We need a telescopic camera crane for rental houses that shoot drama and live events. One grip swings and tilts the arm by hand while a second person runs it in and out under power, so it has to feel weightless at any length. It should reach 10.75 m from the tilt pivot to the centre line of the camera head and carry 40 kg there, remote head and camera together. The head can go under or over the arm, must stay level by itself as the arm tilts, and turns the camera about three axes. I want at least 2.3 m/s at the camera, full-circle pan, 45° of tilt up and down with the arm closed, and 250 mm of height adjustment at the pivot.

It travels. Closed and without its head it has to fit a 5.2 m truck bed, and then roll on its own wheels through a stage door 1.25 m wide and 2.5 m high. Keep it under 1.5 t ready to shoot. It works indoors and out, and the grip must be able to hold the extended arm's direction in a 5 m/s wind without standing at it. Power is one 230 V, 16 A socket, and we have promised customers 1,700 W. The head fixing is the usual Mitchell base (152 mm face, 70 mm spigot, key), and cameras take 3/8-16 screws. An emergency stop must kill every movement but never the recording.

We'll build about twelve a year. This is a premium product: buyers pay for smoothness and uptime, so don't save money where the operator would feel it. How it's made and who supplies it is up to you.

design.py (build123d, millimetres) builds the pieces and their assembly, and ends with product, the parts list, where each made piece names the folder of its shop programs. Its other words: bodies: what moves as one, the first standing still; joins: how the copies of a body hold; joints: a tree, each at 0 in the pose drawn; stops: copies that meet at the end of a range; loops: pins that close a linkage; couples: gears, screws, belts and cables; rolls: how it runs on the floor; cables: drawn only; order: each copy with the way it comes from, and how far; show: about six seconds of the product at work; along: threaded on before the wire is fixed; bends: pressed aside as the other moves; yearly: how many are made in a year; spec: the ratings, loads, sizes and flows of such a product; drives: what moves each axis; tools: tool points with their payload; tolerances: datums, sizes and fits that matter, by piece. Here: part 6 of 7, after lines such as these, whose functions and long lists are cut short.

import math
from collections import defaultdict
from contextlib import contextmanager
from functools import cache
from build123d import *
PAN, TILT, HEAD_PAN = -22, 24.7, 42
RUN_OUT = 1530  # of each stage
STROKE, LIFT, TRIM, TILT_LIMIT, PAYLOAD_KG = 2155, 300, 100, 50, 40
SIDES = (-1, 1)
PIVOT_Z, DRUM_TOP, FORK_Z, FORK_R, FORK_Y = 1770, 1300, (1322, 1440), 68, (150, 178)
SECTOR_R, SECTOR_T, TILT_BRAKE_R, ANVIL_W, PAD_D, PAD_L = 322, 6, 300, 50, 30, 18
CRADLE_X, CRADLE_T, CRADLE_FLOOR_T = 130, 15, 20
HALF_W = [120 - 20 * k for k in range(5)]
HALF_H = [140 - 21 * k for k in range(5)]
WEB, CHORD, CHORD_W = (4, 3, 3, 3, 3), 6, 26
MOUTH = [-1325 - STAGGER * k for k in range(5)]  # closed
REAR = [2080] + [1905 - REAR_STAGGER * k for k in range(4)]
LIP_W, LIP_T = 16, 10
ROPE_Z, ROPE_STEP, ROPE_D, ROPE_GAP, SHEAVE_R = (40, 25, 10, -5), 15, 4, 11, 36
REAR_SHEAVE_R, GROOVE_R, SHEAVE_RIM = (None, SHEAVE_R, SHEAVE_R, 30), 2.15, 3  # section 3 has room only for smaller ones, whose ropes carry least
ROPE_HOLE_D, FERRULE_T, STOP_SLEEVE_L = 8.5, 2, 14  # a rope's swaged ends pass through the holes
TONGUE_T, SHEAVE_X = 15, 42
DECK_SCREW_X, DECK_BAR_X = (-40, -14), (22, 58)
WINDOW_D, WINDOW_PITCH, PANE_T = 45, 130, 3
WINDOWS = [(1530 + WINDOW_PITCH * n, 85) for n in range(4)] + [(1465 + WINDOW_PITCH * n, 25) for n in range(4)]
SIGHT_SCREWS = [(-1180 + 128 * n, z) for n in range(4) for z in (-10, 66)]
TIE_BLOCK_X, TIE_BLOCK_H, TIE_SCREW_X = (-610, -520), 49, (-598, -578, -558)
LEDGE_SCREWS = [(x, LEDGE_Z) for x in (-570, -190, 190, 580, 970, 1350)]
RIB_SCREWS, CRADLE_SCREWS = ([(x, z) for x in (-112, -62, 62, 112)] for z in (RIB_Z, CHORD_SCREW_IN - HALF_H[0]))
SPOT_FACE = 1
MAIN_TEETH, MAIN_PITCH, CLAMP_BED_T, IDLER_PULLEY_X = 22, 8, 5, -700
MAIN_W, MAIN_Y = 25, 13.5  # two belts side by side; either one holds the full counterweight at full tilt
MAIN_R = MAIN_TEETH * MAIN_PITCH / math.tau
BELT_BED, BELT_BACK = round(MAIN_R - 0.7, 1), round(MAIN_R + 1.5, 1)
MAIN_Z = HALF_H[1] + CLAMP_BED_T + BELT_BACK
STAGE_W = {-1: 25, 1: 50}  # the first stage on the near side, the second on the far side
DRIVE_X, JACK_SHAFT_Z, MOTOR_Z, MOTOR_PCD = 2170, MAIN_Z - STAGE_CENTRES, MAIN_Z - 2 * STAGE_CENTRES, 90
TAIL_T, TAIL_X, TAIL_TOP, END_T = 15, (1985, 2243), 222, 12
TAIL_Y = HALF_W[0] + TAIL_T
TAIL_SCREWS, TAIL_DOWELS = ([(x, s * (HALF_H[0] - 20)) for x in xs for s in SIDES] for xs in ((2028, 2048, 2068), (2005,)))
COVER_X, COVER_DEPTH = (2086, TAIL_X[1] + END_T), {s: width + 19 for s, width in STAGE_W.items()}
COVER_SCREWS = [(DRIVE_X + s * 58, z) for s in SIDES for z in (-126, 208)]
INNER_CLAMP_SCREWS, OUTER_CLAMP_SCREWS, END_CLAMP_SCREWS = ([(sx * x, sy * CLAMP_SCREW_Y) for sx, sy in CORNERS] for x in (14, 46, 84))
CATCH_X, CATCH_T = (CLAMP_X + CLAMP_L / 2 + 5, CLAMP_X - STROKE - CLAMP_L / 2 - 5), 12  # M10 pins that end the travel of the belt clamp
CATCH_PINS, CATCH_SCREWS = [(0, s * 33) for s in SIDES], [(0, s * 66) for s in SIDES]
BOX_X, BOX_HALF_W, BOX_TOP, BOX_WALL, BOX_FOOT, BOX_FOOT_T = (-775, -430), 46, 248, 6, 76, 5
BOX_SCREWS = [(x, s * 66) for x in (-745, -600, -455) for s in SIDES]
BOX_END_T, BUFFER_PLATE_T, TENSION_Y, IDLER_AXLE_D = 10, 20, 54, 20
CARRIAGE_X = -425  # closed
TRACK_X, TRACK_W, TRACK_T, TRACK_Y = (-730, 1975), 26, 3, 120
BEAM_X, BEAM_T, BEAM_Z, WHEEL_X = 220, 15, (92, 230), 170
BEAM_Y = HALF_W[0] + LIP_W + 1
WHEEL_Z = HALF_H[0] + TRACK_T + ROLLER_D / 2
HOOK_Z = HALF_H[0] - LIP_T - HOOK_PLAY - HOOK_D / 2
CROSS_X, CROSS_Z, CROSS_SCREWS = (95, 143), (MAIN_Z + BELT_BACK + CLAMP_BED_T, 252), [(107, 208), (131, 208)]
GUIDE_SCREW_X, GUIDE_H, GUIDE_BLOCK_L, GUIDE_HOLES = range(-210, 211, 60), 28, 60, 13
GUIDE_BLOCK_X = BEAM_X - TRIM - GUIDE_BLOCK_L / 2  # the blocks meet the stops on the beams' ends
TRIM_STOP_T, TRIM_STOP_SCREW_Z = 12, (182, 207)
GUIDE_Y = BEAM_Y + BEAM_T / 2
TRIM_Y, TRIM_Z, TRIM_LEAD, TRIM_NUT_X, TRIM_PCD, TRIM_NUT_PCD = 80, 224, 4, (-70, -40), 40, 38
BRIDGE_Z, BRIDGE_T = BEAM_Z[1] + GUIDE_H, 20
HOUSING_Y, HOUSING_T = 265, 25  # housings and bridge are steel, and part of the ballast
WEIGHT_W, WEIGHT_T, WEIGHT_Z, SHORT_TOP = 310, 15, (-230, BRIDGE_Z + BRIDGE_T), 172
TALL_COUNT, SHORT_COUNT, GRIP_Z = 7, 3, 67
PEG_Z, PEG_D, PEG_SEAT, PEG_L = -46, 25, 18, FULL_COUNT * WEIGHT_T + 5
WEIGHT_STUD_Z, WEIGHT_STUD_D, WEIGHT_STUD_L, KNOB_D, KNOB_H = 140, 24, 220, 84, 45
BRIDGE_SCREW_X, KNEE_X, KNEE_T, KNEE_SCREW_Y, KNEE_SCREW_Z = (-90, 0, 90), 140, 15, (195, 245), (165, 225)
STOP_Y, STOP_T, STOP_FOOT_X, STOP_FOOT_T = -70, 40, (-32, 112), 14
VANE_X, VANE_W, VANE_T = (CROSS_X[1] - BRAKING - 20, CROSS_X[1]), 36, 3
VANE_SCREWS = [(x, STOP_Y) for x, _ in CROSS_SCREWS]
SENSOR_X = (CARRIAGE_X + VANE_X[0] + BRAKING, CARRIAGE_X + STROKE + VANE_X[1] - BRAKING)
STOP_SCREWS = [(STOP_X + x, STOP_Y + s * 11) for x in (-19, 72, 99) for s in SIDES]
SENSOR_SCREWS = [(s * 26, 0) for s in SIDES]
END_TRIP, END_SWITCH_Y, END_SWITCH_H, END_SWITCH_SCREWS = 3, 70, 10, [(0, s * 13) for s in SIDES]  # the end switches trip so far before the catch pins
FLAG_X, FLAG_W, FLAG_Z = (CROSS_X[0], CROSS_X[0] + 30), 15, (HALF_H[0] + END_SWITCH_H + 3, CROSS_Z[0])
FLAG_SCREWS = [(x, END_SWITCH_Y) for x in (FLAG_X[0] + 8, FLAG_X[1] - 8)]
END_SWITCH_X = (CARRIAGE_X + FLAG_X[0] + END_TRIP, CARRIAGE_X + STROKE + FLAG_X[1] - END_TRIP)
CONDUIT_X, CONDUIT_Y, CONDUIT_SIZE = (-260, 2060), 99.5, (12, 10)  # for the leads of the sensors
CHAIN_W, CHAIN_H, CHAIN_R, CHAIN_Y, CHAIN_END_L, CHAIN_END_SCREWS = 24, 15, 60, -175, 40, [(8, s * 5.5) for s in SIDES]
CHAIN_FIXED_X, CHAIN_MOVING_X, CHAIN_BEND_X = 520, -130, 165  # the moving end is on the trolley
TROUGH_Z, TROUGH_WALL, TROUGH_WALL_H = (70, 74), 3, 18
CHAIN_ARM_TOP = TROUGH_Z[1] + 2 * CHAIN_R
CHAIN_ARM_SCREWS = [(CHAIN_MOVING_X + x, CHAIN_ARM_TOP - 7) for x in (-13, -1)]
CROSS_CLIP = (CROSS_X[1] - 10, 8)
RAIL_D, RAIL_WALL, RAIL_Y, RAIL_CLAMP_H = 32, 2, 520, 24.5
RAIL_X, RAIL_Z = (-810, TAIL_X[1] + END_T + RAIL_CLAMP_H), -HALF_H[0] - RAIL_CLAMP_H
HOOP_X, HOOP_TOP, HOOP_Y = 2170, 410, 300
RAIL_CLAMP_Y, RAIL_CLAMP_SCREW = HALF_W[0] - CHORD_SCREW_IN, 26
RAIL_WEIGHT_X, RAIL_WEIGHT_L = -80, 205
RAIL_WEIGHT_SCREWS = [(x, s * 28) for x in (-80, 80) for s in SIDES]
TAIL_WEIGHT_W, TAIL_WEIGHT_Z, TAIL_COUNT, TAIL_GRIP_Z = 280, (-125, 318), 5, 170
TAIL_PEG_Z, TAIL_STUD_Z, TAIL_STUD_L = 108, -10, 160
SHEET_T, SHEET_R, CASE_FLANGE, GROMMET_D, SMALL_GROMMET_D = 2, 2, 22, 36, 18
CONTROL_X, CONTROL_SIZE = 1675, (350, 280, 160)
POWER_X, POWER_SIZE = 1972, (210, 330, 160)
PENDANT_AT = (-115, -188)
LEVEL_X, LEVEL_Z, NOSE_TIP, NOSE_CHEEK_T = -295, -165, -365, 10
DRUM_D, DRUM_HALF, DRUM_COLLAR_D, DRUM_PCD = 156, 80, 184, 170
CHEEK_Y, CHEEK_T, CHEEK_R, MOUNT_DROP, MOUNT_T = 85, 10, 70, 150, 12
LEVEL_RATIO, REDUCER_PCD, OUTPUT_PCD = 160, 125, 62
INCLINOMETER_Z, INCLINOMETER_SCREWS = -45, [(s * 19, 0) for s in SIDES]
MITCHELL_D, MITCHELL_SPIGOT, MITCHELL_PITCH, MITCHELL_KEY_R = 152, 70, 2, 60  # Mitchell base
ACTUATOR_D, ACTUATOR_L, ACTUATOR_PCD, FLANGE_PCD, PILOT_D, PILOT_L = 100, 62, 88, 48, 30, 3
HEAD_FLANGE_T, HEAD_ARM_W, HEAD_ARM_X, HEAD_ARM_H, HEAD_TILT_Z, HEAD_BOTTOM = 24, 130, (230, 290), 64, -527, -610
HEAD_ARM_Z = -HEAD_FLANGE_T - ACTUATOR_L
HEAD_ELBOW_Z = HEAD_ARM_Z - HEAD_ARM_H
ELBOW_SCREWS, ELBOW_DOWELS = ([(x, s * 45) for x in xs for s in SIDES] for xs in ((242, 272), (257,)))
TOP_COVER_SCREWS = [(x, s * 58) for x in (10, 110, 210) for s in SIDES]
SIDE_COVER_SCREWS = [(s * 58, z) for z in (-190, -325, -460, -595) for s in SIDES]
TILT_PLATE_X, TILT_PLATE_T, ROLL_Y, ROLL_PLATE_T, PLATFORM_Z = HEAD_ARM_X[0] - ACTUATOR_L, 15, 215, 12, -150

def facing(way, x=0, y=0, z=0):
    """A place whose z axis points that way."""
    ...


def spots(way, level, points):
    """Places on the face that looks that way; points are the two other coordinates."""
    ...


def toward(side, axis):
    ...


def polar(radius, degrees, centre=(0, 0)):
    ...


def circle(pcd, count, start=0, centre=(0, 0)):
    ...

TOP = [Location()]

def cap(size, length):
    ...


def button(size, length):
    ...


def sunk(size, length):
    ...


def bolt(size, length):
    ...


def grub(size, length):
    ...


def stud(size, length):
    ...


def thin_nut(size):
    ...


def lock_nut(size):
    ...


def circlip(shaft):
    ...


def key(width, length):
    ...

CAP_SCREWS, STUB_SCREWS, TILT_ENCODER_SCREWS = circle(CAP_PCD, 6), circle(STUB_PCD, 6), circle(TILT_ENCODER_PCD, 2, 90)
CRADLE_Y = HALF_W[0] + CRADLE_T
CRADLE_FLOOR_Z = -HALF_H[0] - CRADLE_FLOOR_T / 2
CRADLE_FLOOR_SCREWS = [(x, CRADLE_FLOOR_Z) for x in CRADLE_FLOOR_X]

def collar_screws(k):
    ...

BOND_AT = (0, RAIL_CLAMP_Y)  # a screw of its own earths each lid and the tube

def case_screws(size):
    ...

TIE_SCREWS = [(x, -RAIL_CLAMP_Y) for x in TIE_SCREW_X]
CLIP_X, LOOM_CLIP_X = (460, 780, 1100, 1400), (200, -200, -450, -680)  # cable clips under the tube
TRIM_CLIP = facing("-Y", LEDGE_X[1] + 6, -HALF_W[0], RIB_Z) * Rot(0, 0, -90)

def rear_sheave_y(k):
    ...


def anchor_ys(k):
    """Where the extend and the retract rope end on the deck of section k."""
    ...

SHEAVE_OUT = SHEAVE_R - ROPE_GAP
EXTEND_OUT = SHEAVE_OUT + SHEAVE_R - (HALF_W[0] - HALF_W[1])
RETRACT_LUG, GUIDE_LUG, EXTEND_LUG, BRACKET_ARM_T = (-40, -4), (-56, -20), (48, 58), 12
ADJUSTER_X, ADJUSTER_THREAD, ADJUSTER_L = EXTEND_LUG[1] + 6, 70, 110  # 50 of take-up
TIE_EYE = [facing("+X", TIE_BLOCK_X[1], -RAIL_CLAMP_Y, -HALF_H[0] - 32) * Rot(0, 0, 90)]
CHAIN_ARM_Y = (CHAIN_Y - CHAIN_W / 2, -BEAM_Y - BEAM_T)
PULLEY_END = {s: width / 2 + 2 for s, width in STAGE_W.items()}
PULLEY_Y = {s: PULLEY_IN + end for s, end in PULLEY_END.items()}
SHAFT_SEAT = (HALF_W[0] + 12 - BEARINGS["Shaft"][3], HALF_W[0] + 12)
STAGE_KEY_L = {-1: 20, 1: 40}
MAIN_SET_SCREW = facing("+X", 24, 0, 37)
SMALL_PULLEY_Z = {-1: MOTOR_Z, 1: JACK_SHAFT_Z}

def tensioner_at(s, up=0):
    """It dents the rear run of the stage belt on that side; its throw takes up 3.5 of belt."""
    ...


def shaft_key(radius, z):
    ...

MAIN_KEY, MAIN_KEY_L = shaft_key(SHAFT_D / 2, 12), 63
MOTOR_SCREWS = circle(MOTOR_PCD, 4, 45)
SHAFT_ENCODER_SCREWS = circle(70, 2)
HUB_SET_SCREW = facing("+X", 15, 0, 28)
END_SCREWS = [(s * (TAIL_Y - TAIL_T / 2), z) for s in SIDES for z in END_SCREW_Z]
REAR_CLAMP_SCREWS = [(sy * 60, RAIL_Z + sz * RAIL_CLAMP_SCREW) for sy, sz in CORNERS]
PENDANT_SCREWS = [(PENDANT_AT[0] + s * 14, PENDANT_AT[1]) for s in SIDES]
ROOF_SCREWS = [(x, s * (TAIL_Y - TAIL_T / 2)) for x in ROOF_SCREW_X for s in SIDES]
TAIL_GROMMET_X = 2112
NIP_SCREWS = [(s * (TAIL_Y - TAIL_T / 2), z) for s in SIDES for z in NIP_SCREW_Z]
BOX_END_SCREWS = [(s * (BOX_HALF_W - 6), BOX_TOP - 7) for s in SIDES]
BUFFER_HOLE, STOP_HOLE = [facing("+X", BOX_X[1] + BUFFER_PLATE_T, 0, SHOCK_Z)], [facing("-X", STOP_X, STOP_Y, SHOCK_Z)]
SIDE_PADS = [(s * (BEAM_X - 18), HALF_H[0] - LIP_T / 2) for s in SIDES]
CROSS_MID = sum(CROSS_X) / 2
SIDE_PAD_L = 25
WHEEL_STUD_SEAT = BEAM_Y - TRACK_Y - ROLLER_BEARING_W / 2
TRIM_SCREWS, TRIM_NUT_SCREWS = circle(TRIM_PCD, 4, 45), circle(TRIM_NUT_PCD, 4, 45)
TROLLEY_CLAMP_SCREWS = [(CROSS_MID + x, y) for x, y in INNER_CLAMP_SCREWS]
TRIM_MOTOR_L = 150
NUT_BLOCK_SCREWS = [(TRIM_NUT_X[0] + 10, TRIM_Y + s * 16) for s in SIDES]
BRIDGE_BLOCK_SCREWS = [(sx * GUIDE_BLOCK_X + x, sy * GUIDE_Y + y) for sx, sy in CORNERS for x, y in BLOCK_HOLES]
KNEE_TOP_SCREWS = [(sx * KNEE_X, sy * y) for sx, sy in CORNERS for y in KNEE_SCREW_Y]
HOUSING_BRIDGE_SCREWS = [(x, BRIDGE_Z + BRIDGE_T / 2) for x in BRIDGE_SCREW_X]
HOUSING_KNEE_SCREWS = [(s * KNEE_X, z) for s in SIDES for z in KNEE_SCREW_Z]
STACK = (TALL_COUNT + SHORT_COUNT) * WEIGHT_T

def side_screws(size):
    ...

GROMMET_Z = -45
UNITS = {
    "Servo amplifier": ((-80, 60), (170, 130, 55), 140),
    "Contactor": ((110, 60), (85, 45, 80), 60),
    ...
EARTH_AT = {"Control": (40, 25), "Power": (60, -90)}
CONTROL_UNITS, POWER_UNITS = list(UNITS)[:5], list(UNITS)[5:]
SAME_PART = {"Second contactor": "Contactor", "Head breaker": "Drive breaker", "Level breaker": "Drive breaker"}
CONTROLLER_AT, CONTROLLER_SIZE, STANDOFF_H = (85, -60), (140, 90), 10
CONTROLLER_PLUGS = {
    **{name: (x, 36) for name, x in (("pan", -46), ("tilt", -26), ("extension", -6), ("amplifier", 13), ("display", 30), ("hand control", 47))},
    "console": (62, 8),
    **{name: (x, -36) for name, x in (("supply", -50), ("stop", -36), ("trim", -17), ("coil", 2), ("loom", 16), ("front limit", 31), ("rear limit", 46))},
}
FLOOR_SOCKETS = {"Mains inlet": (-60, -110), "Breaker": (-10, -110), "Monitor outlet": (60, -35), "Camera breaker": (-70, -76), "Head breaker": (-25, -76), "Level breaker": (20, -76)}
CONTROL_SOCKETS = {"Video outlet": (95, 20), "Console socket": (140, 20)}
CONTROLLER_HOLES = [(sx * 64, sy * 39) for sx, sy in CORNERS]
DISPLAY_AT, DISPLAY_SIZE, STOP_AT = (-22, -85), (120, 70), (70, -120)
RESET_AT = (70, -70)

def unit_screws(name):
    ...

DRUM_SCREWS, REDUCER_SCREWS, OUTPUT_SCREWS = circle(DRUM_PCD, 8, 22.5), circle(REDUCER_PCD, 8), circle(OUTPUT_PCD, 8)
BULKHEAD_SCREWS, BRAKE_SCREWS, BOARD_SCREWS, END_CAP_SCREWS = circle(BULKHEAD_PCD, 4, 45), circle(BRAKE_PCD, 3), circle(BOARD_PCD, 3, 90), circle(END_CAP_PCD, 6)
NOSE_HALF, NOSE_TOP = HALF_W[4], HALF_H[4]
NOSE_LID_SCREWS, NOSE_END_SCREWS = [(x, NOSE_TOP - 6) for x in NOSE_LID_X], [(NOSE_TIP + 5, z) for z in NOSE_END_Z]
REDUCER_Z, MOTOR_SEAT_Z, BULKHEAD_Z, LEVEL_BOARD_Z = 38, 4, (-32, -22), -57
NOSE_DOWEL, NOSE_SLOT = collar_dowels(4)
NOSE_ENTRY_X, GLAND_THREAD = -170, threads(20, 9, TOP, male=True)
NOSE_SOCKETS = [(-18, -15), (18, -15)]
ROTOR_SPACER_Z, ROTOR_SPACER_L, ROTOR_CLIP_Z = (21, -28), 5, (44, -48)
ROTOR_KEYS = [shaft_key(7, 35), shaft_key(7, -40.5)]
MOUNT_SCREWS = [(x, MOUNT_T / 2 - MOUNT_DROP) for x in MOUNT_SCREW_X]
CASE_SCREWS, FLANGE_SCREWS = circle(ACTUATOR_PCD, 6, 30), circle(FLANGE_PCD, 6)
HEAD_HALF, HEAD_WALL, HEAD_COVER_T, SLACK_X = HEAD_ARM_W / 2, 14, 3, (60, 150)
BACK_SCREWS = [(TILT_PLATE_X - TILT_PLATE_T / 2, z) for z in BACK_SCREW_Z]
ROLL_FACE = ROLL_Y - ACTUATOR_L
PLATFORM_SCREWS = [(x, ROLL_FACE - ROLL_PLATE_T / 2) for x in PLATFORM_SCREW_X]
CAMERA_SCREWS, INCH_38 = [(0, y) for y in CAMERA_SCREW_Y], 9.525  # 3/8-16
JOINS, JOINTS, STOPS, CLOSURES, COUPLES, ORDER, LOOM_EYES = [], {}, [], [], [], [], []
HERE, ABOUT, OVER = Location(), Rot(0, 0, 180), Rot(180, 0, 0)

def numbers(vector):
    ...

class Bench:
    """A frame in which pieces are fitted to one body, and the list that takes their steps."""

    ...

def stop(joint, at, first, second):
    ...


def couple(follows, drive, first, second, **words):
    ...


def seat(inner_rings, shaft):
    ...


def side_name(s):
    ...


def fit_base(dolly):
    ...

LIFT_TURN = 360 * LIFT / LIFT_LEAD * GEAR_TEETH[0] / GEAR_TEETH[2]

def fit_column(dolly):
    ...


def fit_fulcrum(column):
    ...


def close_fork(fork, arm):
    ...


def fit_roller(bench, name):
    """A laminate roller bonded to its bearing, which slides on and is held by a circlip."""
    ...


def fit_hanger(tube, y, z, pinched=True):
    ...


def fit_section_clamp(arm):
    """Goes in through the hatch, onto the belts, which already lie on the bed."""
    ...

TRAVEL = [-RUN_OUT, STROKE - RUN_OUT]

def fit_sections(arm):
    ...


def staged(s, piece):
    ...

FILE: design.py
def fit_drive(arm):
    a, b, drive = HALF_W[0], HALF_H[0], arm.on(Pos(DRIVE_X, 0, 0))
    rings = defaultdict(list)
    shafts = {name: drive.on(facing("+Y", 0, 0, z)).joint(name, "hinge", name) for name, z in (("output shaft", MAIN_Z), ("countershaft", JACK_SHAFT_Z))}
    motor = drive.on(facing("-Y", 0, -a, MOTOR_Z))
    rotor = motor.joint("servo rotor", "hinge", "servo rotor", "-Z")
    for s in SIDES:
        out = toward(s, "Y")
        with arm.aside(f"{side_name(s)} tail plate", out, 260 if s < 0 else 85) as t:
            plate = t.put("Tail plate" if s > 0 else "Motor plate")
            for name, z in (("output shaft", MAIN_Z), ("countershaft", JACK_SHAFT_Z)):
                rings[name].append(t.on(facing(out, DRIVE_X, s * SHAFT_SEAT[0], z)).bearing("Shaft", plate, name, "-Z"))
            if s < 0:
                m = t.on(facing("-Y", DRIVE_X, -a, MOTOR_Z))
                m.pair("Servo case", "Servo rotor", rotor.body, "-Z", 55)
                m.fit(sunk(6, 25), spots("+Z", TAIL_T, MOTOR_SCREWS))
        arm.pin(8, 20, spots(out, s * (TAIL_Y - 1), TAIL_DOWELS), press=plate)
        arm.fit(cap(8, 35), spots(out, s * TAIL_Y, TAIL_SCREWS))
        arm.fit(lock_nut(8), spots(toward(-s, "Y"), s * (a - CHORD), TAIL_SCREWS), 16)
        if s < 0:
            with shafts["output shaft"].aside("output shaft", "+Z", 50) as t:
                t.put("Output shaft")
                t.fit(key(8, MAIN_KEY_L), [MAIN_KEY], 6)
                pulley = t.put("Drive pulley", HERE, "+Z", 225)
                t.fit(grub(6, 16), [MAIN_SET_SCREW * Pos(0, 0, 10)])  # its tip bears on the key
            shafts["countershaft"].put("Countershaft", HERE, "+Z", 55)
    for name in shafts:
        seat(rings[name], f"{name.capitalize()}-1")

    wheels = []
    for body, s, z, large in (("servo rotor", -1, MOTOR_Z, False), ("countershaft", -1, JACK_SHAFT_Z, True), ("countershaft", 1, JACK_SHAFT_Z, False), ("output shaft", 1, MAIN_Z, True)):
        end = drive.on(facing(toward(s, "Y"), 0, s * PULLEY_Y[s], z), body)
        end.fit(key(6 if large else 5, STAGE_KEY_L[s]), [shaft_key(10 if large else 8, 0)], 5)
        wheels.append(end.put(staged(s, "Large pulley" if large else "Small pulley"), HERE, "+Z", STAGE_W[s] + 15))
        end.retain(Pos(0, 0, PULLEY_END[s]), *((8, button(8, 16)) if large else (6, cap(6, 16))))
    belts = [drive.lay(staged(s, "Stage belt"), facing("-Y", 0, s * PULLEY_Y[s], SMALL_PULLEY_Z[s])) for s in SIDES]
    arm.step(belts, in_place="wound")
    for s in SIDES:
        name, (at,) = f"{side_name(s)} tensioner", spots(toward(s, "Y"), s * TAIL_Y, [tensioner_at(s)])
        hub = arm.on(at * (ABOUT if s > 0 else HERE))
        hub.joint(name, "hinge", name)
        hub.pair(staged(s, "Tensioner stud"), staged(s, "Tensioner roller"), name, "+Z", STAGE_W[s] + 22)
    couple("servo rotor", "countershaft", wheels[0], wheels[1], belt=belts[0])
    couple("countershaft", "output shaft", wheels[2], wheels[3], belt=belts[1])
    encoder = drive.on(facing("-Y", 0, -TAIL_Y, MAIN_Z))
    encoder.pair("Extension encoder", "Encoder hub", "output shaft", "+Z", 35)
    encoder.on(body="output shaft").fit(grub(4, 5), [HUB_SET_SCREW])
    encoder.fit(button(4, 8), spots("+Z", 2, SHAFT_ENCODER_SCREWS), 30)

    for x, end in zip(CATCH_X, TRAVEL):
        catch = arm.on(Pos(x, 0, b))
        catch.put("Catch plate", HERE, "+Z", 10)
        catch.fit(cap(6, 20), spots("+Z", CATCH_T, CATCH_SCREWS))
        stop("telescope", end, "Section clamp-1", catch.fit(cap(10, 25), spots("+Z", CATCH_T, CATCH_PINS))[0])
    with arm.aside("idler box", "+Z", 40) as t:
        t.put("Idler box")
        idler = t.on(facing("+Y", IDLER_PULLEY_X, 0, MAIN_Z))
        idler.joint("belt idler", "hinge", "belt idler")
        wheel = idler.pair("Idler sleeve", "Idler pulley", "belt idler", "+Y", 50)[1]
        idler.put("Idler axle", HERE, "+Z", 120)
        for piece, way, x, thick in (("Tension plate", "-X", BOX_X[0] - BOX_END_T, BOX_END_T), ("Buffer plate", "+X", BOX_X[1] + BUFFER_PLATE_T, BUFFER_PLATE_T)):
            t.put(piece, HERE, way, 10)
            t.fit(cap(5, 2 * thick), spots(way, x, BOX_END_SCREWS))
        t.fit(cap(8, 100), spots("-X", BOX_X[0] - BOX_END_T, [(s * TENSION_Y, MAIN_Z) for s in SIDES]))
        t.fit("Shock absorber", BUFFER_HOLE, 62)
    arm.fit(cap(6, 16), spots("+Z", b + BOX_FOOT_T, BOX_SCREWS))
    arm.put("Nip guard", HERE, "-X", 10)
    arm.fit(button(4, 10), spots("-X", COVER_X[0] - SHEET_T, NIP_SCREWS))
    belt, twin = (arm.lay("Main belt", facing("-Y", IDLER_PULLEY_X, s * MAIN_Y, MAIN_Z)) for s in SIDES)
    arm.step([belt, twin], in_place="threaded")
    fit_section_clamp(arm)
    couple("belt idler", "output shaft", wheel, pulley, belt=twin)
    couple("output shaft", "telescope", pulley, "Section clamp-1", ratio=math.degrees(1 / MAIN_R), belt=belt)  # the clamp grips the lower run
    arm.put("Stop block", HERE, "+Z", 10)
    arm.fit(cap(8, 25), spots("+Z", b + STOP_FOOT_T, STOP_SCREWS))
    arm.fit("Shock absorber", STOP_HOLE, 62)
    for x in SENSOR_X:
        sensor = arm.on(Pos(x, STOP_Y, b))
        sensor.put("Limit sensor", HERE, "+Z", 10)
        sensor.fit(cap(5, 12), spots("+Z", 4, SENSOR_SCREWS), 40)
    for x in END_SWITCH_X:
        switch = arm.on(Pos(x, END_SWITCH_Y, b))
        switch.put("End switch", HERE, "+Z", 10)
        switch.fit(button(4, 16), spots("+Z", END_SWITCH_H, END_SWITCH_SCREWS))
    arm.fit("Conduit", [Pos(0, s * CONDUIT_Y, b) for s in SIDES], 20, glue="Fixed tube-1")


def close_tail(arm):
    b, x = HALF_H[0], TAIL_X[1] + END_T
    with arm.aside("end plate", "+X", 20) as e:
        e.put("End plate")
        e.fit(stud(16, TAIL_STUD_L), [facing("+X", TAIL_X[1] - 10 + TAIL_STUD_L, 0, TAIL_STUD_Z)], 24)
        e.fit(thin_nut(16), [facing("-X", TAIL_X[1], 0, TAIL_STUD_Z)], 12)
        e.fit("Tail peg", [facing("+X", x, 0, TAIL_PEG_Z)], 10)
        e.fit(bolt(12, 25), [facing("-X", TAIL_X[1], 0, TAIL_PEG_Z)])
    arm.fit(sunk(8, 25), spots("+X", x, END_SCREWS))
    arm.put("Tail roof", Pos(0, 0, TAIL_TOP), "+Z", 10)
    floor = arm.put("Tail floor", Pos(0, 0, -b - SHEET_T), "-Z", 80)
    arm.fit(button(4, 8), spots("+Z", TAIL_TOP + SHEET_T, ROOF_SCREWS) + spots("-Z", -b - SHEET_T, ROOF_SCREWS))
    arm.fit("Grommet", [facing("-Z", TAIL_GROMMET_X, 0, -b - SHEET_T)], 8, snap=floor)
    for turn, piece, depth in ((HERE, "Belt cover", COVER_DEPTH[-1]), (ABOUT, "Deep belt cover", COVER_DEPTH[1])):
        side = arm.on(Pos(DRIVE_X, 0, 0) * turn * Pos(0, -TAIL_Y, 0))
        cover = side.put(piece, HERE, "-Y", depth)
        side.fit(cap(4, 20), spots("-Y", -10, [(u - DRIVE_X, z) for u, z in COVER_SCREWS]), depth + 14)
        side.fit("Cover plug", [facing("-Y", 0, -depth, MAIN_Z)], 7, snap=cover)


def fit_rails(arm):
    front = [Pos(RAIL_X[0], s * RAIL_CLAMP_Y, RAIL_Z) for s in SIDES]
    rear = [Pos(RAIL_X[1], s * REAR_CLAMP_SCREWS[-1][0], RAIL_Z) * Rot(0, -90, 0) for s in SIDES]
    saddles = [arm.put("Rail clamp", place, "-Z", 30) for place in front]
    with arm.aside("rail frame", [(0, 0, -160), (3200, 0, 0)]) as b:
        near = b.put("Side rail", Pos(0, 0, RAIL_Z))
        far = b.put("Side rail", Pos(0, 0, RAIL_Z) * OVER, "+Y", 20, weld=near)
        stays = [b.put("Hoop stay", Pos(0, s * HOOP_Y, 0), "+Z", 20, weld=rail) for s, rail in zip(SIDES, (near, far))]
        b.put("Tail hoop", HERE, [(-30, 0, 0), (0, 0, 30)], weld=[near, far, *stays])
    saddles += [arm.put("Rail clamp", place, toward(s, "Y"), 110) for s, place in zip(SIDES, rear)]
    for place, screw in zip(front + rear, [cap(6, 55)] * 2 + [cap(6, 60)] * 2):
        clamp = arm.on(place * OVER)
        clamp.put("Rail clamp", HERE, "+Z", 30)
        clamp.fit(screw, spots("+Z", RAIL_CLAMP_H, [(s * RAIL_CLAMP_SCREW, 0) for s in SIDES]))
    JOINS.extend([half, near, "clamp"] for half in saddles[::2])
    arm.fit("Slide knob", [place * OVER * Pos(0, 0, RAIL_D / 2 + 45) for place in front], 12)
    slide = arm.on(Pos(RAIL_WEIGHT_X, -RAIL_Y, RAIL_Z))
    slide.put("Slide weight top", HERE, "+Z", 30, clamp=near)
    slide.put("Slide weight bottom", OVER, "-Z", 30, clamp=near)
    slide.fit(cap(5, 40), spots("-Z", -22, RAIL_WEIGHT_SCREWS))
    slide.fit("Slide knob", [facing("-Z", 0, 0, -RAIL_D / 2 - 45)], 48)
    arm.put("Hand control", Pos(TAIL_X[1], *PENDANT_AT), "-Y", 80)
    arm.fit(cap(5, 20), spots("+X", TAIL_X[1] + END_T, [(y, z) for y, z in PENDANT_SCREWS]))


def fit_case(arm, name, x, size, fill):
    case, (length, width, height) = arm.on(Pos(x, 0, -HALF_H[0])), size
    with case.aside(f"{name} lid", "-Z", 30) as b:
        lid = b.put(f"{name} lid")
        for s in SIDES:
            for place in spots(toward(-s, "Y"), s * (width / 2 - 2 * SHEET_T), side_screws(size)):
                b.put("Clinch nut", place, [(0, -3 * s, 0), (0, 0, -height)], press=lid)
            b.fit("Grommet", [facing(toward(s, "X"), s * length / 2, 0, GROMMET_Z)], 8, snap=lid)
    case.fit(button(6, 8), spots("-Z", -SHEET_T, case_screws(size)))
    with case.aside(f"{name} tray", "-Z", height + 10) as b:
        floor = b.on(Pos(0, 0, SHEET_T - height))
        tray = b.put(f"{name} tray")
        b.fit("Vent grille", [facing("+Y", 0, width / 2, -height / 2) * ABOUT], 10, snap=tray)
        fill(tray, floor)
        floor.fit(button(4, 16), [facing("-Z", *EARTH_AT[name], -SHEET_T)])
        floor.fit("Earth nut", [Pos(*EARTH_AT[name], z) for z in (0, 3.2)], 16)
    for s in SIDES:
        case.fit(button(4, 8), spots(toward(s, "Y"), s * width / 2, side_screws(size)))


def fit_units(floor, names):
    for name in names:
        floor.put(SAME_PART.get(name, name), Pos(*UNITS[name][0]), "+Z", 170)
        floor.fit(button(4, 8), spots("-Z", -SHEET_T, unit_screws(name)))


def fill_control_case(tray, floor):
    board = floor.on(Pos(*CONTROLLER_AT, -SHEET_T))
    board.fit("Standoff", spots("+Z", 0, CONTROLLER_HOLES), 170, press=tray)
    board.put("Controller board", Pos(0, 0, STANDOFF_H), "+Z", 160)
    board.fit(cap(3, 6), spots("+Z", STANDOFF_H + 1.6, CONTROLLER_HOLES))
    fit_units(floor, CONTROL_UNITS)
    for name, at in CONTROL_SOCKETS.items():
        floor.fit(name, [facing("-Z", *at, -SHEET_T)], 35, snap=tray)


def fill_power_case(tray, floor):
    near, case = -POWER_SIZE[1] / 2, floor.on(Pos(0, 0, POWER_SIZE[2] - SHEET_T))
    fit_units(floor, POWER_UNITS)
    for name, at in FLOOR_SOCKETS.items():
        floor.fit(SAME_PART.get(name, name), [facing("-Z", *at, -SHEET_T)], 35, snap=tray)
    case.fit("Display", spots("-Y", near, [DISPLAY_AT]), 32, snap=tray)
    case.fit("Stop button", spots("-Y", near, [STOP_AT]), 46, snap=tray)
    case.fit("Reset button", spots("-Y", near, [RESET_AT]), 46, snap=tray)


def fit_chain_end(bench):
    bench.fit("Chain end", TOP, 22)
    bench.fit(button(4, 8), spots("+Z", 3, CHAIN_END_SCREWS), 24)


def fit_lead_clip(bench, place):
    bench.fit("Lead clip", [place], 10)
    bench.fit(button(5, 8), [place * Pos(0, 0, 2)])


def fit_trimmings(arm):
    a, b = HALF_W[0], HALF_H[0]
    for s in SIDES:
        out = toward(s, "Y")
        arm.put("Trolley track", Pos(TRACK_X[0], s * TRACK_Y, b), "+Z", 10, glue="Fixed tube-1")
        arm.fit("Window pane", spots(out, s * a, WINDOWS), 10, glue="Fixed tube-1")
        arm.put("Sight cover", Pos(0, s * (a + PANE_T / 2), 0), out, 10)
        arm.fit(button(4, 8), spots(out, s * (a + PANE_T), SIGHT_SCREWS))
    arm.put("Chain trough", HERE, "-Y", 25)
    arm.fit(button(4, 8), spots("-Y", -a - 4, LEDGE_SCREWS), 80)
    fit_chain_end(arm.on(Pos(CHAIN_FIXED_X, CHAIN_Y, TROUGH_Z[1])))
    fit_lead_clip(arm, TRIM_CLIP)

def fit_cradle(arm):
    b = HALF_H[0]
    arm.put("Cradle floor", Pos(0, 0, CRADLE_FLOOR_Z), "-Z", 10)
    for s, side in ((-1, arm), (1, arm.on(ABOUT))):
        with side.aside(f"{side_name(s)} cradle plate", "-Y", 25) as c:
            c.put("Cradle plate", Pos(0, CRADLE_T / 2 - CRADLE_Y, 0))
            trunnion, = c.fit("Trunnion", [facing("-Y", 0, -CRADLE_Y)], 12)
            c.fit(sunk(8, 20), spots("-Y", -CRADLE_Y - 10, STUB_SCREWS))
            c.on(facing("-Y", 0, -FORK_Y[0])).shaft_bearing("Tilt", trunnion, "fork", "+Z")
        side.fit(cap(6, 20), spots("-Y", SPOT_FACE - CRADLE_Y, CRADLE_SCREWS))
        side.fit(cap(6, 25), spots("-Y", -CRADLE_Y, RIB_SCREWS))
        if s < 0:
            side.put("Brake sector", Pos(0, -CRADLE_Y, 0), "-Y", 10)
        side.fit(cap(8, 35), spots("-Y", -CRADLE_Y - SECTOR_T * (s < 0), CRADLE_FLOOR_SCREWS))
    arm.put("Tie block", HERE, "-Z", 10)
    arm.fit(cap(6, 55), spots("-Z", -b - TIE_BLOCK_H, TIE_SCREWS))
    arm.fit("Tie eye", TIE_EYE, 23)
    for x in CLIP_X + LOOM_CLIP_X:
        clip = arm.on(facing("-Z", x, -RAIL_CLAMP_Y, -b) * ABOUT)
        clip.put("Cable clip" if x in CLIP_X else "Loom clip", HERE, "+Z", 10)
        clip.fit(button(5, 8), [Pos(0, 0, 2)])


def fit_counterweight(arm):
    trolley = arm.on(Pos(CARRIAGE_X + RUN_OUT, 0, 0)).joint("counterweight", "slide", "trolley", "+X", range=TRAVEL)
    for s in SIDES:
        out, into, outer = toward(s, "Y"), toward(-s, "Y"), s * (BEAM_Y + BEAM_T)
        with trolley.aside(f"{side_name(s)} beam", [(0, s * 18, 0), (0, 0, 200)]) as b:
            b.put("Trolley beam", Pos(0, s * GUIDE_Y, 0))
            b.fit("Side pad", spots(out, s * (HALF_W[0] + LIP_W + 0.2 + SIDE_PAD_L), SIDE_PADS), SIDE_PAD_L)
            b.fit(thin_nut(12), spots(out, outer, SIDE_PADS), 12)
            for sx, end in zip(SIDES, ("front", "rear")):
                x, name = sx * WHEEL_X, f"trolley {end} {side_name(s)}"
                b.fit("Wheel stud", [facing(into, x, s * BEAM_Y, WHEEL_Z)], BEAM_T + 2)
                b.retain(facing(out, x, outer, WHEEL_Z), 8, button(8, 16))
                fit_roller(b.on(facing(into, x, s * (BEAM_Y - WHEEL_STUD_SEAT), WHEEL_Z)), f"{name} wheel")
                hook = b.on(facing(into, x, s * BEAM_Y, HOOK_Z))
                hook.joint(f"{name} hook roller", "hinge", f"{name} hook roller")
                hook.pair("Hook stud", "Hook roller", f"{name} hook roller", "+Z", 16)
    trolley.put("Chain arm", HERE, "-Y", 20)
    trolley.fit(cap(5, 40), spots("-Y", CHAIN_ARM_Y[0] + 6, CHAIN_ARM_SCREWS), 48)
    fit_chain_end(trolley.on(Pos(CHAIN_MOVING_X, CHAIN_Y, CHAIN_ARM_TOP)))
    trolley.put("Trolley clamp", facing("-Z", CROSS_MID, 0, MAIN_Z + BELT_BED), "+X", 110)
    bed = trolley.on(Pos(CROSS_MID, 0, MAIN_Z + BELT_BACK))
    bed.put("Trolley clamp bed", HERE, "+Z", 10)
    bed.fit(cap(6, 16), spots("+Z", CLAMP_BED_T, OUTER_CLAMP_SCREWS + END_CLAMP_SCREWS))
    with trolley.aside("cross member", "+Z", 90) as b:
        b.put("Cross member")
        b.put("Limit vane", HERE, "-Z", 10)
        b.fit(cap(5, 12), spots("-Z", CROSS_Z[0] - VANE_T, VANE_SCREWS))
        b.put("End flag", HERE, "-Z", 10)
        b.fit(cap(5, 40), spots("-Z", FLAG_Z[0] + 6, FLAG_SCREWS), 48)
        fit_lead_clip(b, Pos(*CROSS_CLIP, 234) * ABOUT)
        motor = b.on(facing("-X", CROSS_X[1], TRIM_Y, TRIM_Z))
        motor.joint("trim screw", "hinge", "trim screw")
        screw = motor.pair("Trim motor", "Trim screw", "trim screw", "-Z", 330)[1]
        motor.fit(cap(4, 30), spots("+Z", CROSS_X[1] - CROSS_X[0] - 26, TRIM_SCREWS), 58)
    trolley.fit(cap(6, 35), spots("+Z", CROSS_Z[0] + 20, TROLLEY_CLAMP_SCREWS), 64)
    for s in SIDES:
        trolley.fit(cap(8, 30), spots(toward(s, "Y"), s * (BEAM_Y + BEAM_T), CROSS_SCREWS))
    couple("counterweight", "telescope", "Trolley clamp-1", "Section clamp-1", ratio=1, belt="Main belt-1")  # on opposite runs

    saddle = trolley.joint("trim", "slide", "saddle", "+X", range=[-TRIM, TRIM])
    for s in SIDES:
        rail = Pos(0, s * GUIDE_Y, BEAM_Z[1])
        trolley.put("Guide rail", rail, "+Z", 10)
        trolley.on(rail).fit(cap(4, 20), spots("+Z", 10, [(x, 0) for x in GUIDE_SCREW_X]), 28)
        for sx in SIDES:
            block = saddle.put("Guide block", rail * Pos(sx * GUIDE_BLOCK_X, 0, 0), toward(sx, "X"), BEAM_X)
            end = trolley.on(Pos(0, s * GUIDE_Y, 0) * (HERE if sx > 0 else ABOUT))
            stop("trim", sx * TRIM, block, end.put("Trim stop", HERE, "+X", 10))
            end.fit(cap(6, 25), spots("+X", BEAM_X + TRIM_STOP_T, [(0, z) for z in TRIM_STOP_SCREW_Z]))
    with saddle.aside("trim nut", "-X", 160) as b:
        b.put("Nut block")
        at = b.on(facing("+X", TRIM_NUT_X[1], TRIM_Y, TRIM_Z))
        nut = at.put("Trim nut", HERE, "+Z", 32)
        at.fit(cap(5, 20), spots("+Z", 10, TRIM_NUT_SCREWS))
    couple("trim screw", "trim", screw, nut, ratio=360 / TRIM_LEAD, unit=True)
    top = BRIDGE_Z + BRIDGE_T
    with saddle.aside("bridge", "+Z", 130) as b:
        b.put("Bridge")
        for turn in (HERE, ABOUT):
            for sx in SIDES:
                b.put("Knee", turn * Pos(sx * KNEE_X, 0, 0), "-Z", 10)
        b.fit(cap(8, 35), spots("+Z", top, KNEE_TOP_SCREWS))
    saddle.fit(cap(4, 25), spots("+Z", top, BRIDGE_BLOCK_SCREWS))
    saddle.fit(cap(8, 30), spots("+Z", top, NUT_BLOCK_SCREWS))
    face = HOUSING_Y + HOUSING_T
    for s, side in ((1, saddle), (-1, saddle.on(ABOUT))):
        with side.aside(f"{side_name(s)} housing", [(0, 14, 0), (0, 0, 520)]) as b:
            b.put("Side housing")
            b.fit("Weight peg", [facing("+Y", 0, face - PEG_SEAT, PEG_Z)], 30)
            b.fit(bolt(12, 25), [facing("-Y", 0, HOUSING_Y, PEG_Z)])
            b.fit(stud(WEIGHT_STUD_D, WEIGHT_STUD_L), [facing("+Y", 0, HOUSING_Y + WEIGHT_STUD_L, WEIGHT_STUD_Z)], HOUSING_T + 2)
        side.fit(cap(10, 30), spots("+Y", face - 11, HOUSING_BRIDGE_SCREWS), 44)
        side.fit(cap(8, 30), spots("+Y", face - 9, HOUSING_KNEE_SCREWS), 42)
    return saddle


def load_weights(arm, saddle):
    face = HOUSING_Y + HOUSING_T
    for side in (saddle, saddle.on(ABOUT)):
        for n in range(TALL_COUNT + SHORT_COUNT):
            way = [(0, WEIGHT_STUD_L - HOUSING_T + 1 - n * WEIGHT_T, 0), (0, 0, 520)]
            side.put("Tall weight" if n < TALL_COUNT else "Short weight", facing("+Y", 0, face + n * WEIGHT_T) * ABOUT, way)
        side.fit("Weight knob", [facing("+Y", 0, face + STACK, WEIGHT_STUD_Z)], WEIGHT_STUD_L - HOUSING_T - STACK + 2)
    x = TAIL_X[1] + END_T
    arm.fit("Tail weight", [facing("+X", x + n * WEIGHT_T) for n in range(TAIL_COUNT)], 145)
    arm.fit("Tail knob", [facing("+X", x + TAIL_COUNT * WEIGHT_T, 0, TAIL_STUD_Z)], 70)


def fit_drum(drum):
    """Motor, brake, board and reducer of the levelling axis."""
    shell = drum.put("Drum")
    rings = [drum.on(Pos(0, 0, 12)).bearing("Rotor", shell, "level rotor", "-Z", 110)]
    drum.put("Level stator", HERE, "-Z", 90, glue=shell)
    rotor = drum.joint("level rotor", "hinge", "level rotor")
    with rotor.aside("level rotor", "-Z", 130) as b:
        shaft = b.put("Rotor shaft")
        b.put("Level rotor", HERE, "-Z", 60, glue=shaft)
        b.put("Encoder magnet", Pos(0, 0, -53), "-Z", 5, glue=shaft)
    with drum.aside("bulkhead", "-Z", 70) as b:
        rings.append(b.on(Pos(0, 0, BULKHEAD_Z[1] - 6)).bearing("Rotor", b.put("Bulkhead"), rotor.body, "+Z"))
    seat(rings, shaft)
    drum.fit(cap(5, 16), spots("-Z", BULKHEAD_Z[0], BULKHEAD_SCREWS))
    for place, z, s in zip(ROTOR_KEYS, ROTOR_SPACER_Z, (1, -1)):
        rotor.fit("Rotor spacer", [facing(toward(s, "Z"), 0, 0, z)], 60)
        rotor.put(key(5, 14), place, [(4, 0, 0), (0, 0, 60 * s)])
    generator = rotor.put("Wave generator", HERE, "+Z", 60)
    drum.pair("Brake magnet", "Brake hub", rotor.body, "-Z", 50)
    rotor.fit(circlip(14), [facing(way, 0, 0, z) for way, z in zip(("+Z", "-Z"), ROTOR_CLIP_Z)], 40)
    drum.fit(cap(4, 20), spots("-Z", BULKHEAD_Z[0] - 12, BRAKE_SCREWS), 28)
    drum.fit("Board pillar", spots("-Z", BULKHEAD_Z[0], BOARD_SCREWS), 60)
    drum.put("Level board", facing("-Z", 0, 0, LEVEL_BOARD_Z), "-Z", 30)
    drum.fit(cap(3, 6), spots("-Z", LEVEL_BOARD_Z - 1.6, BOARD_SCREWS))
    with drum.aside("drum cap", "-Z", 10) as b:
        end = b.put("Drum cap")
        b.on(facing("-Z", 0, 0, -CHEEK_Y)).shaft_bearing("Cheek", end, "cradle", "+Z")
    drum.fit("Cable bush", [facing("-Z", 0, 0, -CHEEK_Y - 9)], 16, press=end)
    drum.fit(sunk(4, 12), spots("-Z", -DRUM_HALF - 4, END_CAP_SCREWS))
    parts = [drum.lay("Reducer casing"), drum.on(Rot(0, 0, -TILT), "cradle").lay("Reducer output")]
    drum.step(parts, "+Z", 60)
    drum.fit(cap(5, 20), spots("+Z", REDUCER_Z + 12, REDUCER_SCREWS))
    couple("level rotor", "level", generator, parts[1], ratio=-LEVEL_RATIO, unit=True)


def fit_nose(tube):
    level = tube.on(Pos(LEVEL_X, 0, LEVEL_Z) * Rot(0, -TILT, 0)).joint("level", "hinge", "cradle", "+Y", range=[TILT - 90, TILT + 90])
    with tube.aside("nose", "-X", 60) as b:
        fit_drum(b.on(facing("+Y", LEVEL_X, 0, LEVEL_Z)))
        for s in SIDES:
            b.put("Nose cheek", Pos(0, s * (NOSE_HALF + NOSE_CHEEK_T / 2), 0), toward(s, "Y"), 60)
            if s < 0:
                b.put("Nose lid", HERE, "+Z", 20)
                b.put("Nose end", HERE, "-X", 20)
            b.fit(cap(5, 20), spots(toward(s, "Y"), s * (NOSE_HALF + NOSE_CHEEK_T), NOSE_LID_SCREWS + NOSE_END_SCREWS + [(LEVEL_X + x, LEVEL_Z + z) for x, z in DRUM_SCREWS]))
        for s, piece in zip(SIDES, ("Loom gland", "Blanking plug")):  # they change places when the nose is bolted on upside down for an overslung head
            b.fit(piece, [facing(toward(s, "Y"), NOSE_ENTRY_X, s * (NOSE_HALF + NOSE_CHEEK_T))], 11)
        b.fit("Nose socket", spots("-X", NOSE_TIP, NOSE_SOCKETS), 16)
    for s in SIDES:
        out, face = toward(s, "Y"), s * (NOSE_HALF + NOSE_CHEEK_T)
        tube.pin(6, 16, spots(out, face, [NOSE_DOWEL]), press=f"Nose cheek-{1 + (s > 0)}")
        tube.pin(6, 16, spots(out, face, [NOSE_SLOT]), press="Section four-1")
        tube.fit(cap(6, 16), spots(out, face, collar_screws(4)))
    fit_hanger(tube, -NOSE_HALF - NOSE_CHEEK_T, 10)
    y = CHEEK_Y + CHEEK_T / 2
    level.put("Output cheek", Pos(0, y, 0), "+Y", 10)
    level.fit(cap(8, 20), spots("+Y", CHEEK_Y + CHEEK_T, OUTPUT_SCREWS))
    level.put("Bearing cheek", Pos(0, -y, 0), "-Y", 15)
    sensor = level.on(facing("-Y", 0, -CHEEK_Y - CHEEK_T, INCLINOMETER_Z))
    sensor.put("Inclinometer", HERE, "+Z", 10)
    sensor.fit(button(4, 10), spots("+Z", 4, INCLINOMETER_SCREWS), 26)
    return level


def fit_actuator(bench, name, moves, turn=HERE, way="+Z", **words):
    """Its case's back at z = 0."""
    bench.joint(name, "hinge", moves, **words)
    return bench.pair("Actuator case", "Actuator output", moves, way, ACTUATOR_L + 5, turn)


HEAD_AXES = {}


def fit_head(level):
    with level.on(Pos(0, 0, -MOUNT_DROP)).aside("head", "-Z", 40) as mount:
        flange = mount.put("Head mount")
        HEAD_AXES["head pan"] = fit_actuator(mount.on(facing("-Z", 0, 0, -HEAD_FLANGE_T)), "head pan", "head arm", Rot(0, 0, -HEAD_PAN), axis="-Z")
        mount.fit(cap(5, 16), spots("+Z", 8 - HEAD_FLANGE_T, CASE_SCREWS), 34)
        mount.fit("Mount key", [Pos(MITCHELL_KEY_R, 0, -10)], 12, press=flange)
        mount.put("Mount plate", HERE, "+Z", 30)
        mount.put("Castle nut", Pos(0, 0, MOUNT_T), "+Z", 20)
        arm = mount.on(Rot(0, 0, HEAD_PAN), "head arm")
        arm.put("Head top arm", HERE, "-Z", 10)
        arm.fit(cap(5, 16), spots("-Z", HEAD_ARM_Z - 8, FLANGE_SCREWS))
        cover = arm.put("Top arm cover", Pos(0, 0, HEAD_ELBOW_Z), "-Z", 10)
        arm.fit("Small grommet", spots("-Z", HEAD_ELBOW_Z - HEAD_COVER_T, [(x, 0) for x in SLACK_X]), 8, snap=cover)
        arm.fit(button(4, 10), spots("-Z", HEAD_ELBOW_Z - HEAD_COVER_T, TOP_COVER_SCREWS))
        with arm.aside("head side arm", "-Z", 10) as b:
            side = b.put("Head side arm")
            b.pin(6, 16, spots("+Z", HEAD_ELBOW_Z + 8, ELBOW_DOWELS), 10, press=side)
        arm.fit(cap(8, 50), spots("+Z", HEAD_ARM_Z - 30, ELBOW_SCREWS), 82)
        centre = arm.on(Pos(0, 0, HEAD_TILT_Z))
        HEAD_AXES["head tilt"] = fit_actuator(centre.on(facing("-X", HEAD_ARM_X[0])), "head tilt", "head bracket")
        centre.fit(cap(5, 16), spots("+X", HEAD_ARM_X[0] + 8, CASE_SCREWS))
        arm.put("Side arm cover", HERE, "+X", 10)
        arm.fit(button(4, 10), spots("+X", HEAD_ARM_X[1], SIDE_COVER_SCREWS))
        bracket = centre.on(body="head bracket")
        bracket.put("Tilt bracket", HERE, "-X", 10)
        bracket.fit(cap(5, 20), spots("-X", TILT_PLATE_X - TILT_PLATE_T + 5, FLANGE_SCREWS), 28)
        bracket.put("Roll bracket", HERE, "+Y", 10)
        bracket.fit(cap(6, 25), spots("+Y", ROLL_Y + TILT_PLATE_T, BACK_SCREWS))
        HEAD_AXES["head roll"] = fit_actuator(bracket.on(facing("-Y", 0, ROLL_Y)), "head roll", "platform", range=[-30, 30])
        bracket.fit(cap(5, 25), spots("+Y", ROLL_Y + TILT_PLATE_T, CASE_SCREWS))
        platform = centre.on(body="platform")
        platform.put("Roll plate", HERE, "-Y", 10)
        platform.fit(cap(5, 16), spots("-Y", ROLL_FACE - ROLL_PLATE_T + 5, FLANGE_SCREWS), 24)
        platform.put("Camera platform", HERE, "-Z", 10)
        platform.fit(cap(6, 25), spots("-Z", PLATFORM_Z - 12, PLATFORM_SCREWS))
    for s in SIDES:
        level.fit(cap(6, 25), spots(toward(s, "Y"), s * (CHEEK_Y + CHEEK_T), MOUNT_SCREWS))
    platform = Bench(platform.frame, platform.body, level.steps)
    platform.put("Camera", HERE, "-Y", 280)
    platform.fit("Camera screw", spots("-Z", PLATFORM_Z - 12, CAMERA_SCREWS), 24)
    return platform


DOLLY = Bench(HERE, "dolly", ORDER)
fit_base(DOLLY)
COLUMN = fit_column(DOLLY)
FORK = fit_fulcrum(COLUMN)
TILT_ENDS = [-TILT_LIMIT - TILT, TILT_LIMIT - TILT]
ARM = FORK.on(Pos(0, 0, PIVOT_Z) * Rot(0, TILT, 0)).joint("tilt", "hinge", "arm", "+Y", range=TILT_ENDS)
with ARM.aside("arm", tuple(Vector(0, 0, 1).rotate(Axis.Y, -TILT)), 200) as boom:
    boom.put("Fixed tube")
    fit_trimmings(boom)
    TUBES = fit_sections(boom)
    fit_drive(boom)
    close_tail(boom)
    fit_rails(boom)
    fit_cradle(boom)
    fit_case(boom, "Control", CONTROL_X, CONTROL_SIZE, fill_control_case)
    fit_case(boom, "Power", POWER_X, POWER_SIZE, fill_power_case)
JOINTS["tilt"]["holds_by"] = [close_fork(FORK, ARM), "Brake sector-1"]
# The whole tilt needs the column up, the arm closed and across the dolly, and the head folded back
JOINTS["tilt"]["after"] = {"lift crank": LIFT_TURN, "telescope": TRAVEL[0], "pan": -90 - PAN, "level": -10}
BUFFERS = [f"Tilt buffer-{n}" for n in range(1, 5)]
for end, buffer in zip(TILT_ENDS, BUFFERS[1::2]):
    stop("tilt", end, "Fixed tube-1", buffer)
SADDLE = fit_counterweight(ARM)
NOSE = Bench(TUBES[4].frame, TUBES[4].body, ORDER)
LEVEL = fit_nose(NOSE)
PLATFORM = fit_head(LEVEL)
load_weights(ARM, SADDLE)
PLUG_AT = (3100, 30, 19)
DOLLY.put("Mains plug", facing("-Y", *PLUG_AT), "+Z", 50)


# ---------------------------------------------------------------- Ropes and cables
CABLES = []
SHEATH, WIRE_ROPE, EARTH_WIRE = "black rubber", "steel", "#8fb030 plastic"


def cable(diameter, through, finish=SHEATH):
    CABLES.append({"d": diameter, "finish": finish, "through": through})


def passes(bench, point, way):
    return [bench.body, bench.point(*point), numbers(Vector(bench.way(way)).normalized())]


def run(bend, *legs):
    """Each leg is a bench and corners on it; the corners are rounded over that length."""
    corners = [(bench.body, Vector(bench.point(*point))) for bench, *points in legs for point in points]
    through = []
    for n, ((first, a), (second, b)) in enumerate(zip(corners, corners[1:])):
        way, back = (b - a).normalized(), min(bend, 0.48 * (b - a).length)
        ends = (first, a + way * back * (n > 0)), (second, b - way * back * (n < len(corners) - 2))
        through += [[body, numbers(point), numbers(way)] for body, point in ends]
    return through


def lead(diameter, *legs, finish=SHEATH, bend=None):
    cable(diameter, run(bend or 5 * diameter, *legs), finish)


def coil(centre, radius, turns, place=HERE):
    """Corners of spare cable, wound about y from the top of the coil."""
    corners = [polar(radius, 90 + 60 * n) for n in range(6 * turns + 1)]
    return [tuple((Pos(*centre) * place * Pos(x, n, z)).position) for n, (x, z) in enumerate(corners)]


def round_sheave(bench, x, y, z, way, s, r=SHEAVE_R):
    """Half a turn from the outer side of a sheave to its inner side."""
    turns = [polar(1, angle) for angle in range(0, 181, 30)]
    return [passes(bench, (x + way * r * sin, y + s * r * cos, z), (way * cos, -s * sin, 0)) for cos, sin in turns]


def reeve_ropes():
    rears, end = [tube.on(Pos(REAR[k] - MOUTH[k], 0, 0)) for k, tube in enumerate(TUBES)], FERRULE_T + STOP_SLEEVE_L
    for k in (1, 2, 3):
        z, a, (extend, retract), (x0, x1) = ROPE_Z[k], HALF_W[k - 1], anchor_ys(k + 1), DECK_BAR_X
        for s in SIDES:
            cable(ROPE_D, [*[passes(TUBES[k - 1], (x, s * (a + EXTEND_OUT), z), "-X") for x in (ADJUSTER_X - ADJUSTER_THREAD - 3, GUIDE_LUG[0])],
                           *round_sheave(TUBES[k], -SHEAVE_X, s * (HALF_W[k] + SHEAVE_OUT), z, -1, s), *[passes(rears[k + 1], (x, s * extend, z), "+X") for x in (x0, x1 + end)]], WIRE_ROPE)
            cable(ROPE_D, [*[passes(TUBES[k - 1], (x, s * (a - ROPE_GAP), z), "+X") for x in (RETRACT_LUG[0] - end, RETRACT_LUG[1])],
                           *round_sheave(rears[k], SHEAVE_X, s * rear_sheave_y(k), z, 1, s, REAR_SHEAVE_R[k]), *[passes(rears[k + 1], (x, s * retract, z), "-X") for x in (x1, x0 - end)]], WIRE_ROPE)


CONTROL, POWER = (ARM.on(Pos(x, 0, SHEET_T - HALF_H[0] - size[2])) for x, size in ((CONTROL_X, CONTROL_SIZE), (POWER_X, POWER_SIZE)))
DUCT_Z, CLIP_Y, CLIP_Z, WIRING_H = GROMMET_Z - HALF_H[0], 24 - RAIL_CLAMP_Y, -HALF_H[0] - 16, 105
CASE_ENDS = [x + s * size[0] / 2 for x, size in ((CONTROL_X, CONTROL_SIZE), (POWER_X, POWER_SIZE)) for s in SIDES]
DUCTED = ("front end", "front limit", "mains", "rear limit", "servo encoder", "extension", "hand control", "rear end", "supply", "camera", "stop", "display", "earth")
DUCT = dict(zip(DUCTED, circle(22, len(DUCTED))), servo=(0, 0))
BUNDLE = {"loom": (6, 0), "mains": (-7, 0), "trim": (-8, 0), "pan": (-2, -9), "tilt": (-2, 9)}


def terminal(name, x=0, y=0):
    """Down onto the top of a unit in one of the cases."""
    (u, v), size, _ = UNITS[name]
    return CONTROL if name in CONTROL_UNITS else POWER, (u + x, v + y, max(WIRING_H, size[2] + 40)), (u + x, v + y, size[2])


def socket(name, x=0, y=0, above=60):
    u, v = (FLOOR_SOCKETS | CONTROL_SOCKETS)[name]
    return POWER if name in FLOOR_SOCKETS else CONTROL, (u + x, v + y, above), (u + x, v + y, 30 - SHEET_T)


def plug(name):
    x, y = map(sum, zip(CONTROLLER_AT, CONTROLLER_PLUGS[name]))
    return CONTROL, (x, y, 80), (x, y, STANDOFF_H + 7)


def out_of(leg):
    return leg[0], *leg[:0:-1]


def duct(name, to_x):
    """Through the grommets between the cases."""
    y, z = DUCT[name]
    return ARM, (CASE_ENDS[1] - 22, y, DUCT_Z + z), (to_x, y, DUCT_Z + z)


def riser(name, to_z, *corners):
    """From the cases up into the tail."""
    y, z = DUCT[name]
    return *duct(name, TAIL_GROMMET_X - z), (TAIL_GROMMET_X - z, y, to_z), *corners

def clips(name, first=0, last=3):
    y, z = BUNDLE[name]
    return [(x, CLIP_Y + y, CLIP_Z + z) for x in (CLIP_X[first] - 30, CLIP_X[last] + 45)]


def into_control(name):
    y, z = BUNDLE[name]
    return (CASE_ENDS[0] - 30, y, DUCT_Z + z), (CASE_ENDS[0] + 60, y, DUCT_Z + z)


def wire_cases():
    inside = CASE_ENDS[2] + 22
    earth, second = ((case, (*EARTH_AT[name], 70), (*EARTH_AT[name], 14)) for name, case in (("Power", POWER), ("Control", CONTROL)))
    for y, colour in ((-5, "#6b3b1e plastic"), (5, "#2a4fb0 plastic")):
        lead(3, out_of(socket("Mains inlet", 4, y)), socket("Breaker", -5, y), finish=colour)
        lead(3, out_of(socket("Breaker", 5, y)), terminal("Mains filter", 30, y), finish=colour)
    for leg in (socket("Mains inlet", -6), terminal("Mains filter", 30, 18)):
        lead(3, out_of(leg), earth, finish=EARTH_WIRE)
    lead(3, out_of(second), duct("earth", inside), earth, finish=EARTH_WIRE)
    for leg, height in ((earth, POWER_SIZE[2]), (second, CONTROL_SIZE[2])):
        lead(3, out_of(leg), (leg[0], (20, 0, 130), (*BOND_AT, 130), (*BOND_AT, height - 2 * SHEET_T - 3)), finish=EARTH_WIRE)
    lead(7, out_of(terminal("Mains filter", -30, 15)), terminal("Power supply", -70))
    lead(4, out_of(terminal("Power supply", 70, -30)), socket("Monitor outlet"))
    lead(7, out_of(terminal("Contactor", 30, -10)), duct("mains", inside), terminal("Mains filter", -10, -15))
    for name, x in (("Head breaker", 0), ("Level breaker", 35)):
        lead(5, out_of(terminal("Power supply", x, -45)), socket(name, -5), finish="#b02020 plastic")
        lead(5, out_of(socket(name, 5)), (ARM, (inside + 30, DUCT["supply"][0], DUCT_Z - 20), duct("supply", inside)[2]), finish="#b02020 plastic")
    lead(8, out_of(terminal("Contactor", 30, 12)), duct("supply", inside), terminal("Power supply", 20, -30))
    lead(3, out_of(terminal("Power supply", -35, -45)), socket("Camera breaker", -5), finish="#b02020 plastic")
    lead(3, out_of(terminal("Second contactor", -30, 0)), duct("camera", inside), socket("Camera breaker", 5), finish="#b02020 plastic")  # joins the loom there, past the poles
    lead(4, out_of(plug("console")), socket("Console socket"))
    lead(4, out_of(terminal("Second contactor", -30, 5)), socket("Video outlet", above=120))
    lead(5, out_of(terminal("Contactor", 15, 12)), plug("supply"))
    lead(3, out_of(terminal("Contactor", 0, -15)), plug("coil"))
    lead(3, out_of(terminal("Second contactor", -15, -12)), plug("loom"))
    for diameter, x in ((7, -30), (8, -15)):
        lead(diameter, out_of(terminal("Contactor", x, -10)), terminal("Second contactor", -x, 12))
    lead(7, out_of(terminal("Second contactor", -30, 15)), terminal("Servo amplifier", 50, 40))
    lead(5, out_of(terminal("Servo amplifier", -50, -40)), terminal("Braking resistor", -20))
    lead(4, out_of(terminal("Servo amplifier", 70, -50)), plug("amplifier"))
    for x, leg in ((42, plug("stop")), (30, terminal("Contactor", -5, 0)), (18, terminal("Second contactor", 0, 0)), (6, terminal("Servo amplifier", 20, -50))):
        lead(4, out_of(terminal("Safety relay", x)), leg)
    lead(3, out_of(terminal("Safety relay", -6)), plug("hand control"))  # the two stop channels branch off the hand control's lead just behind its plug
    near = -POWER_SIZE[1] / 2
    for name, source, (x, z), deep in (("stop", terminal("Safety relay", -42), STOP_AT, 42), ("stop", terminal("Safety relay", -24), RESET_AT, 42), ("display", plug("display"), DISPLAY_AT, 28)):
        lead(3, out_of(source), (*duct(name, inside), *[(POWER_X + x, near + deep + y, z - HALF_H[0]) for y in (25, 0)]))


def lay_chain():
    trolley, low, high, half = SADDLE.on(body="trolley"), TROUGH_Z[1] + CHAIN_H / 2, CHAIN_ARM_TOP + CHAIN_H / 2, CHAIN_END_L / 2
    turns = [polar(1, angle) for angle in range(0, 181, 45)]
    bend = [passes(ARM, (CHAIN_BEND_X - CHAIN_R * sin, CHAIN_Y, low + CHAIN_R * (1 - cos)), (-cos, 0, sin)) for cos, sin in turns]
    chain = [passes(ARM, (CHAIN_FIXED_X - half, CHAIN_Y, low), "-X"), *bend, passes(trolley, (CHAIN_MOVING_X - half, CHAIN_Y, high), "+X")]
    cable(CHAIN_H, chain, "black plastic")
    x, side, floor, (u, v) = TRIM_CLIP.position.X + 24, -HALF_W[0] - 5, -HALF_H[0] - 8, CROSS_CLIP
    fixed = run(25, out_of(plug("trim")), (ARM, *into_control("trim")[::-1], (x, -70, floor - 10), (x, side, floor), (x, side, 30), (x, CHAIN_Y, low + 2), (CHAIN_FIXED_X, CHAIN_Y, low + 2)))
    moving = run(25, (trolley, (CHAIN_MOVING_X, CHAIN_Y, high + 2), (-85, CHAIN_Y + 6, high), (-60, -160, 188), (-20, -100, 188), (40, v - 24, 200), (70, v - 24, 239), (u + 40, v - 24, 239),
                      (335, 0, 236), (335, TRIM_Y, TRIM_Z), (CROSS_X[1] + TRIM_MOTOR_L, TRIM_Y, TRIM_Z)))
    cable(6, fixed + chain + moving)
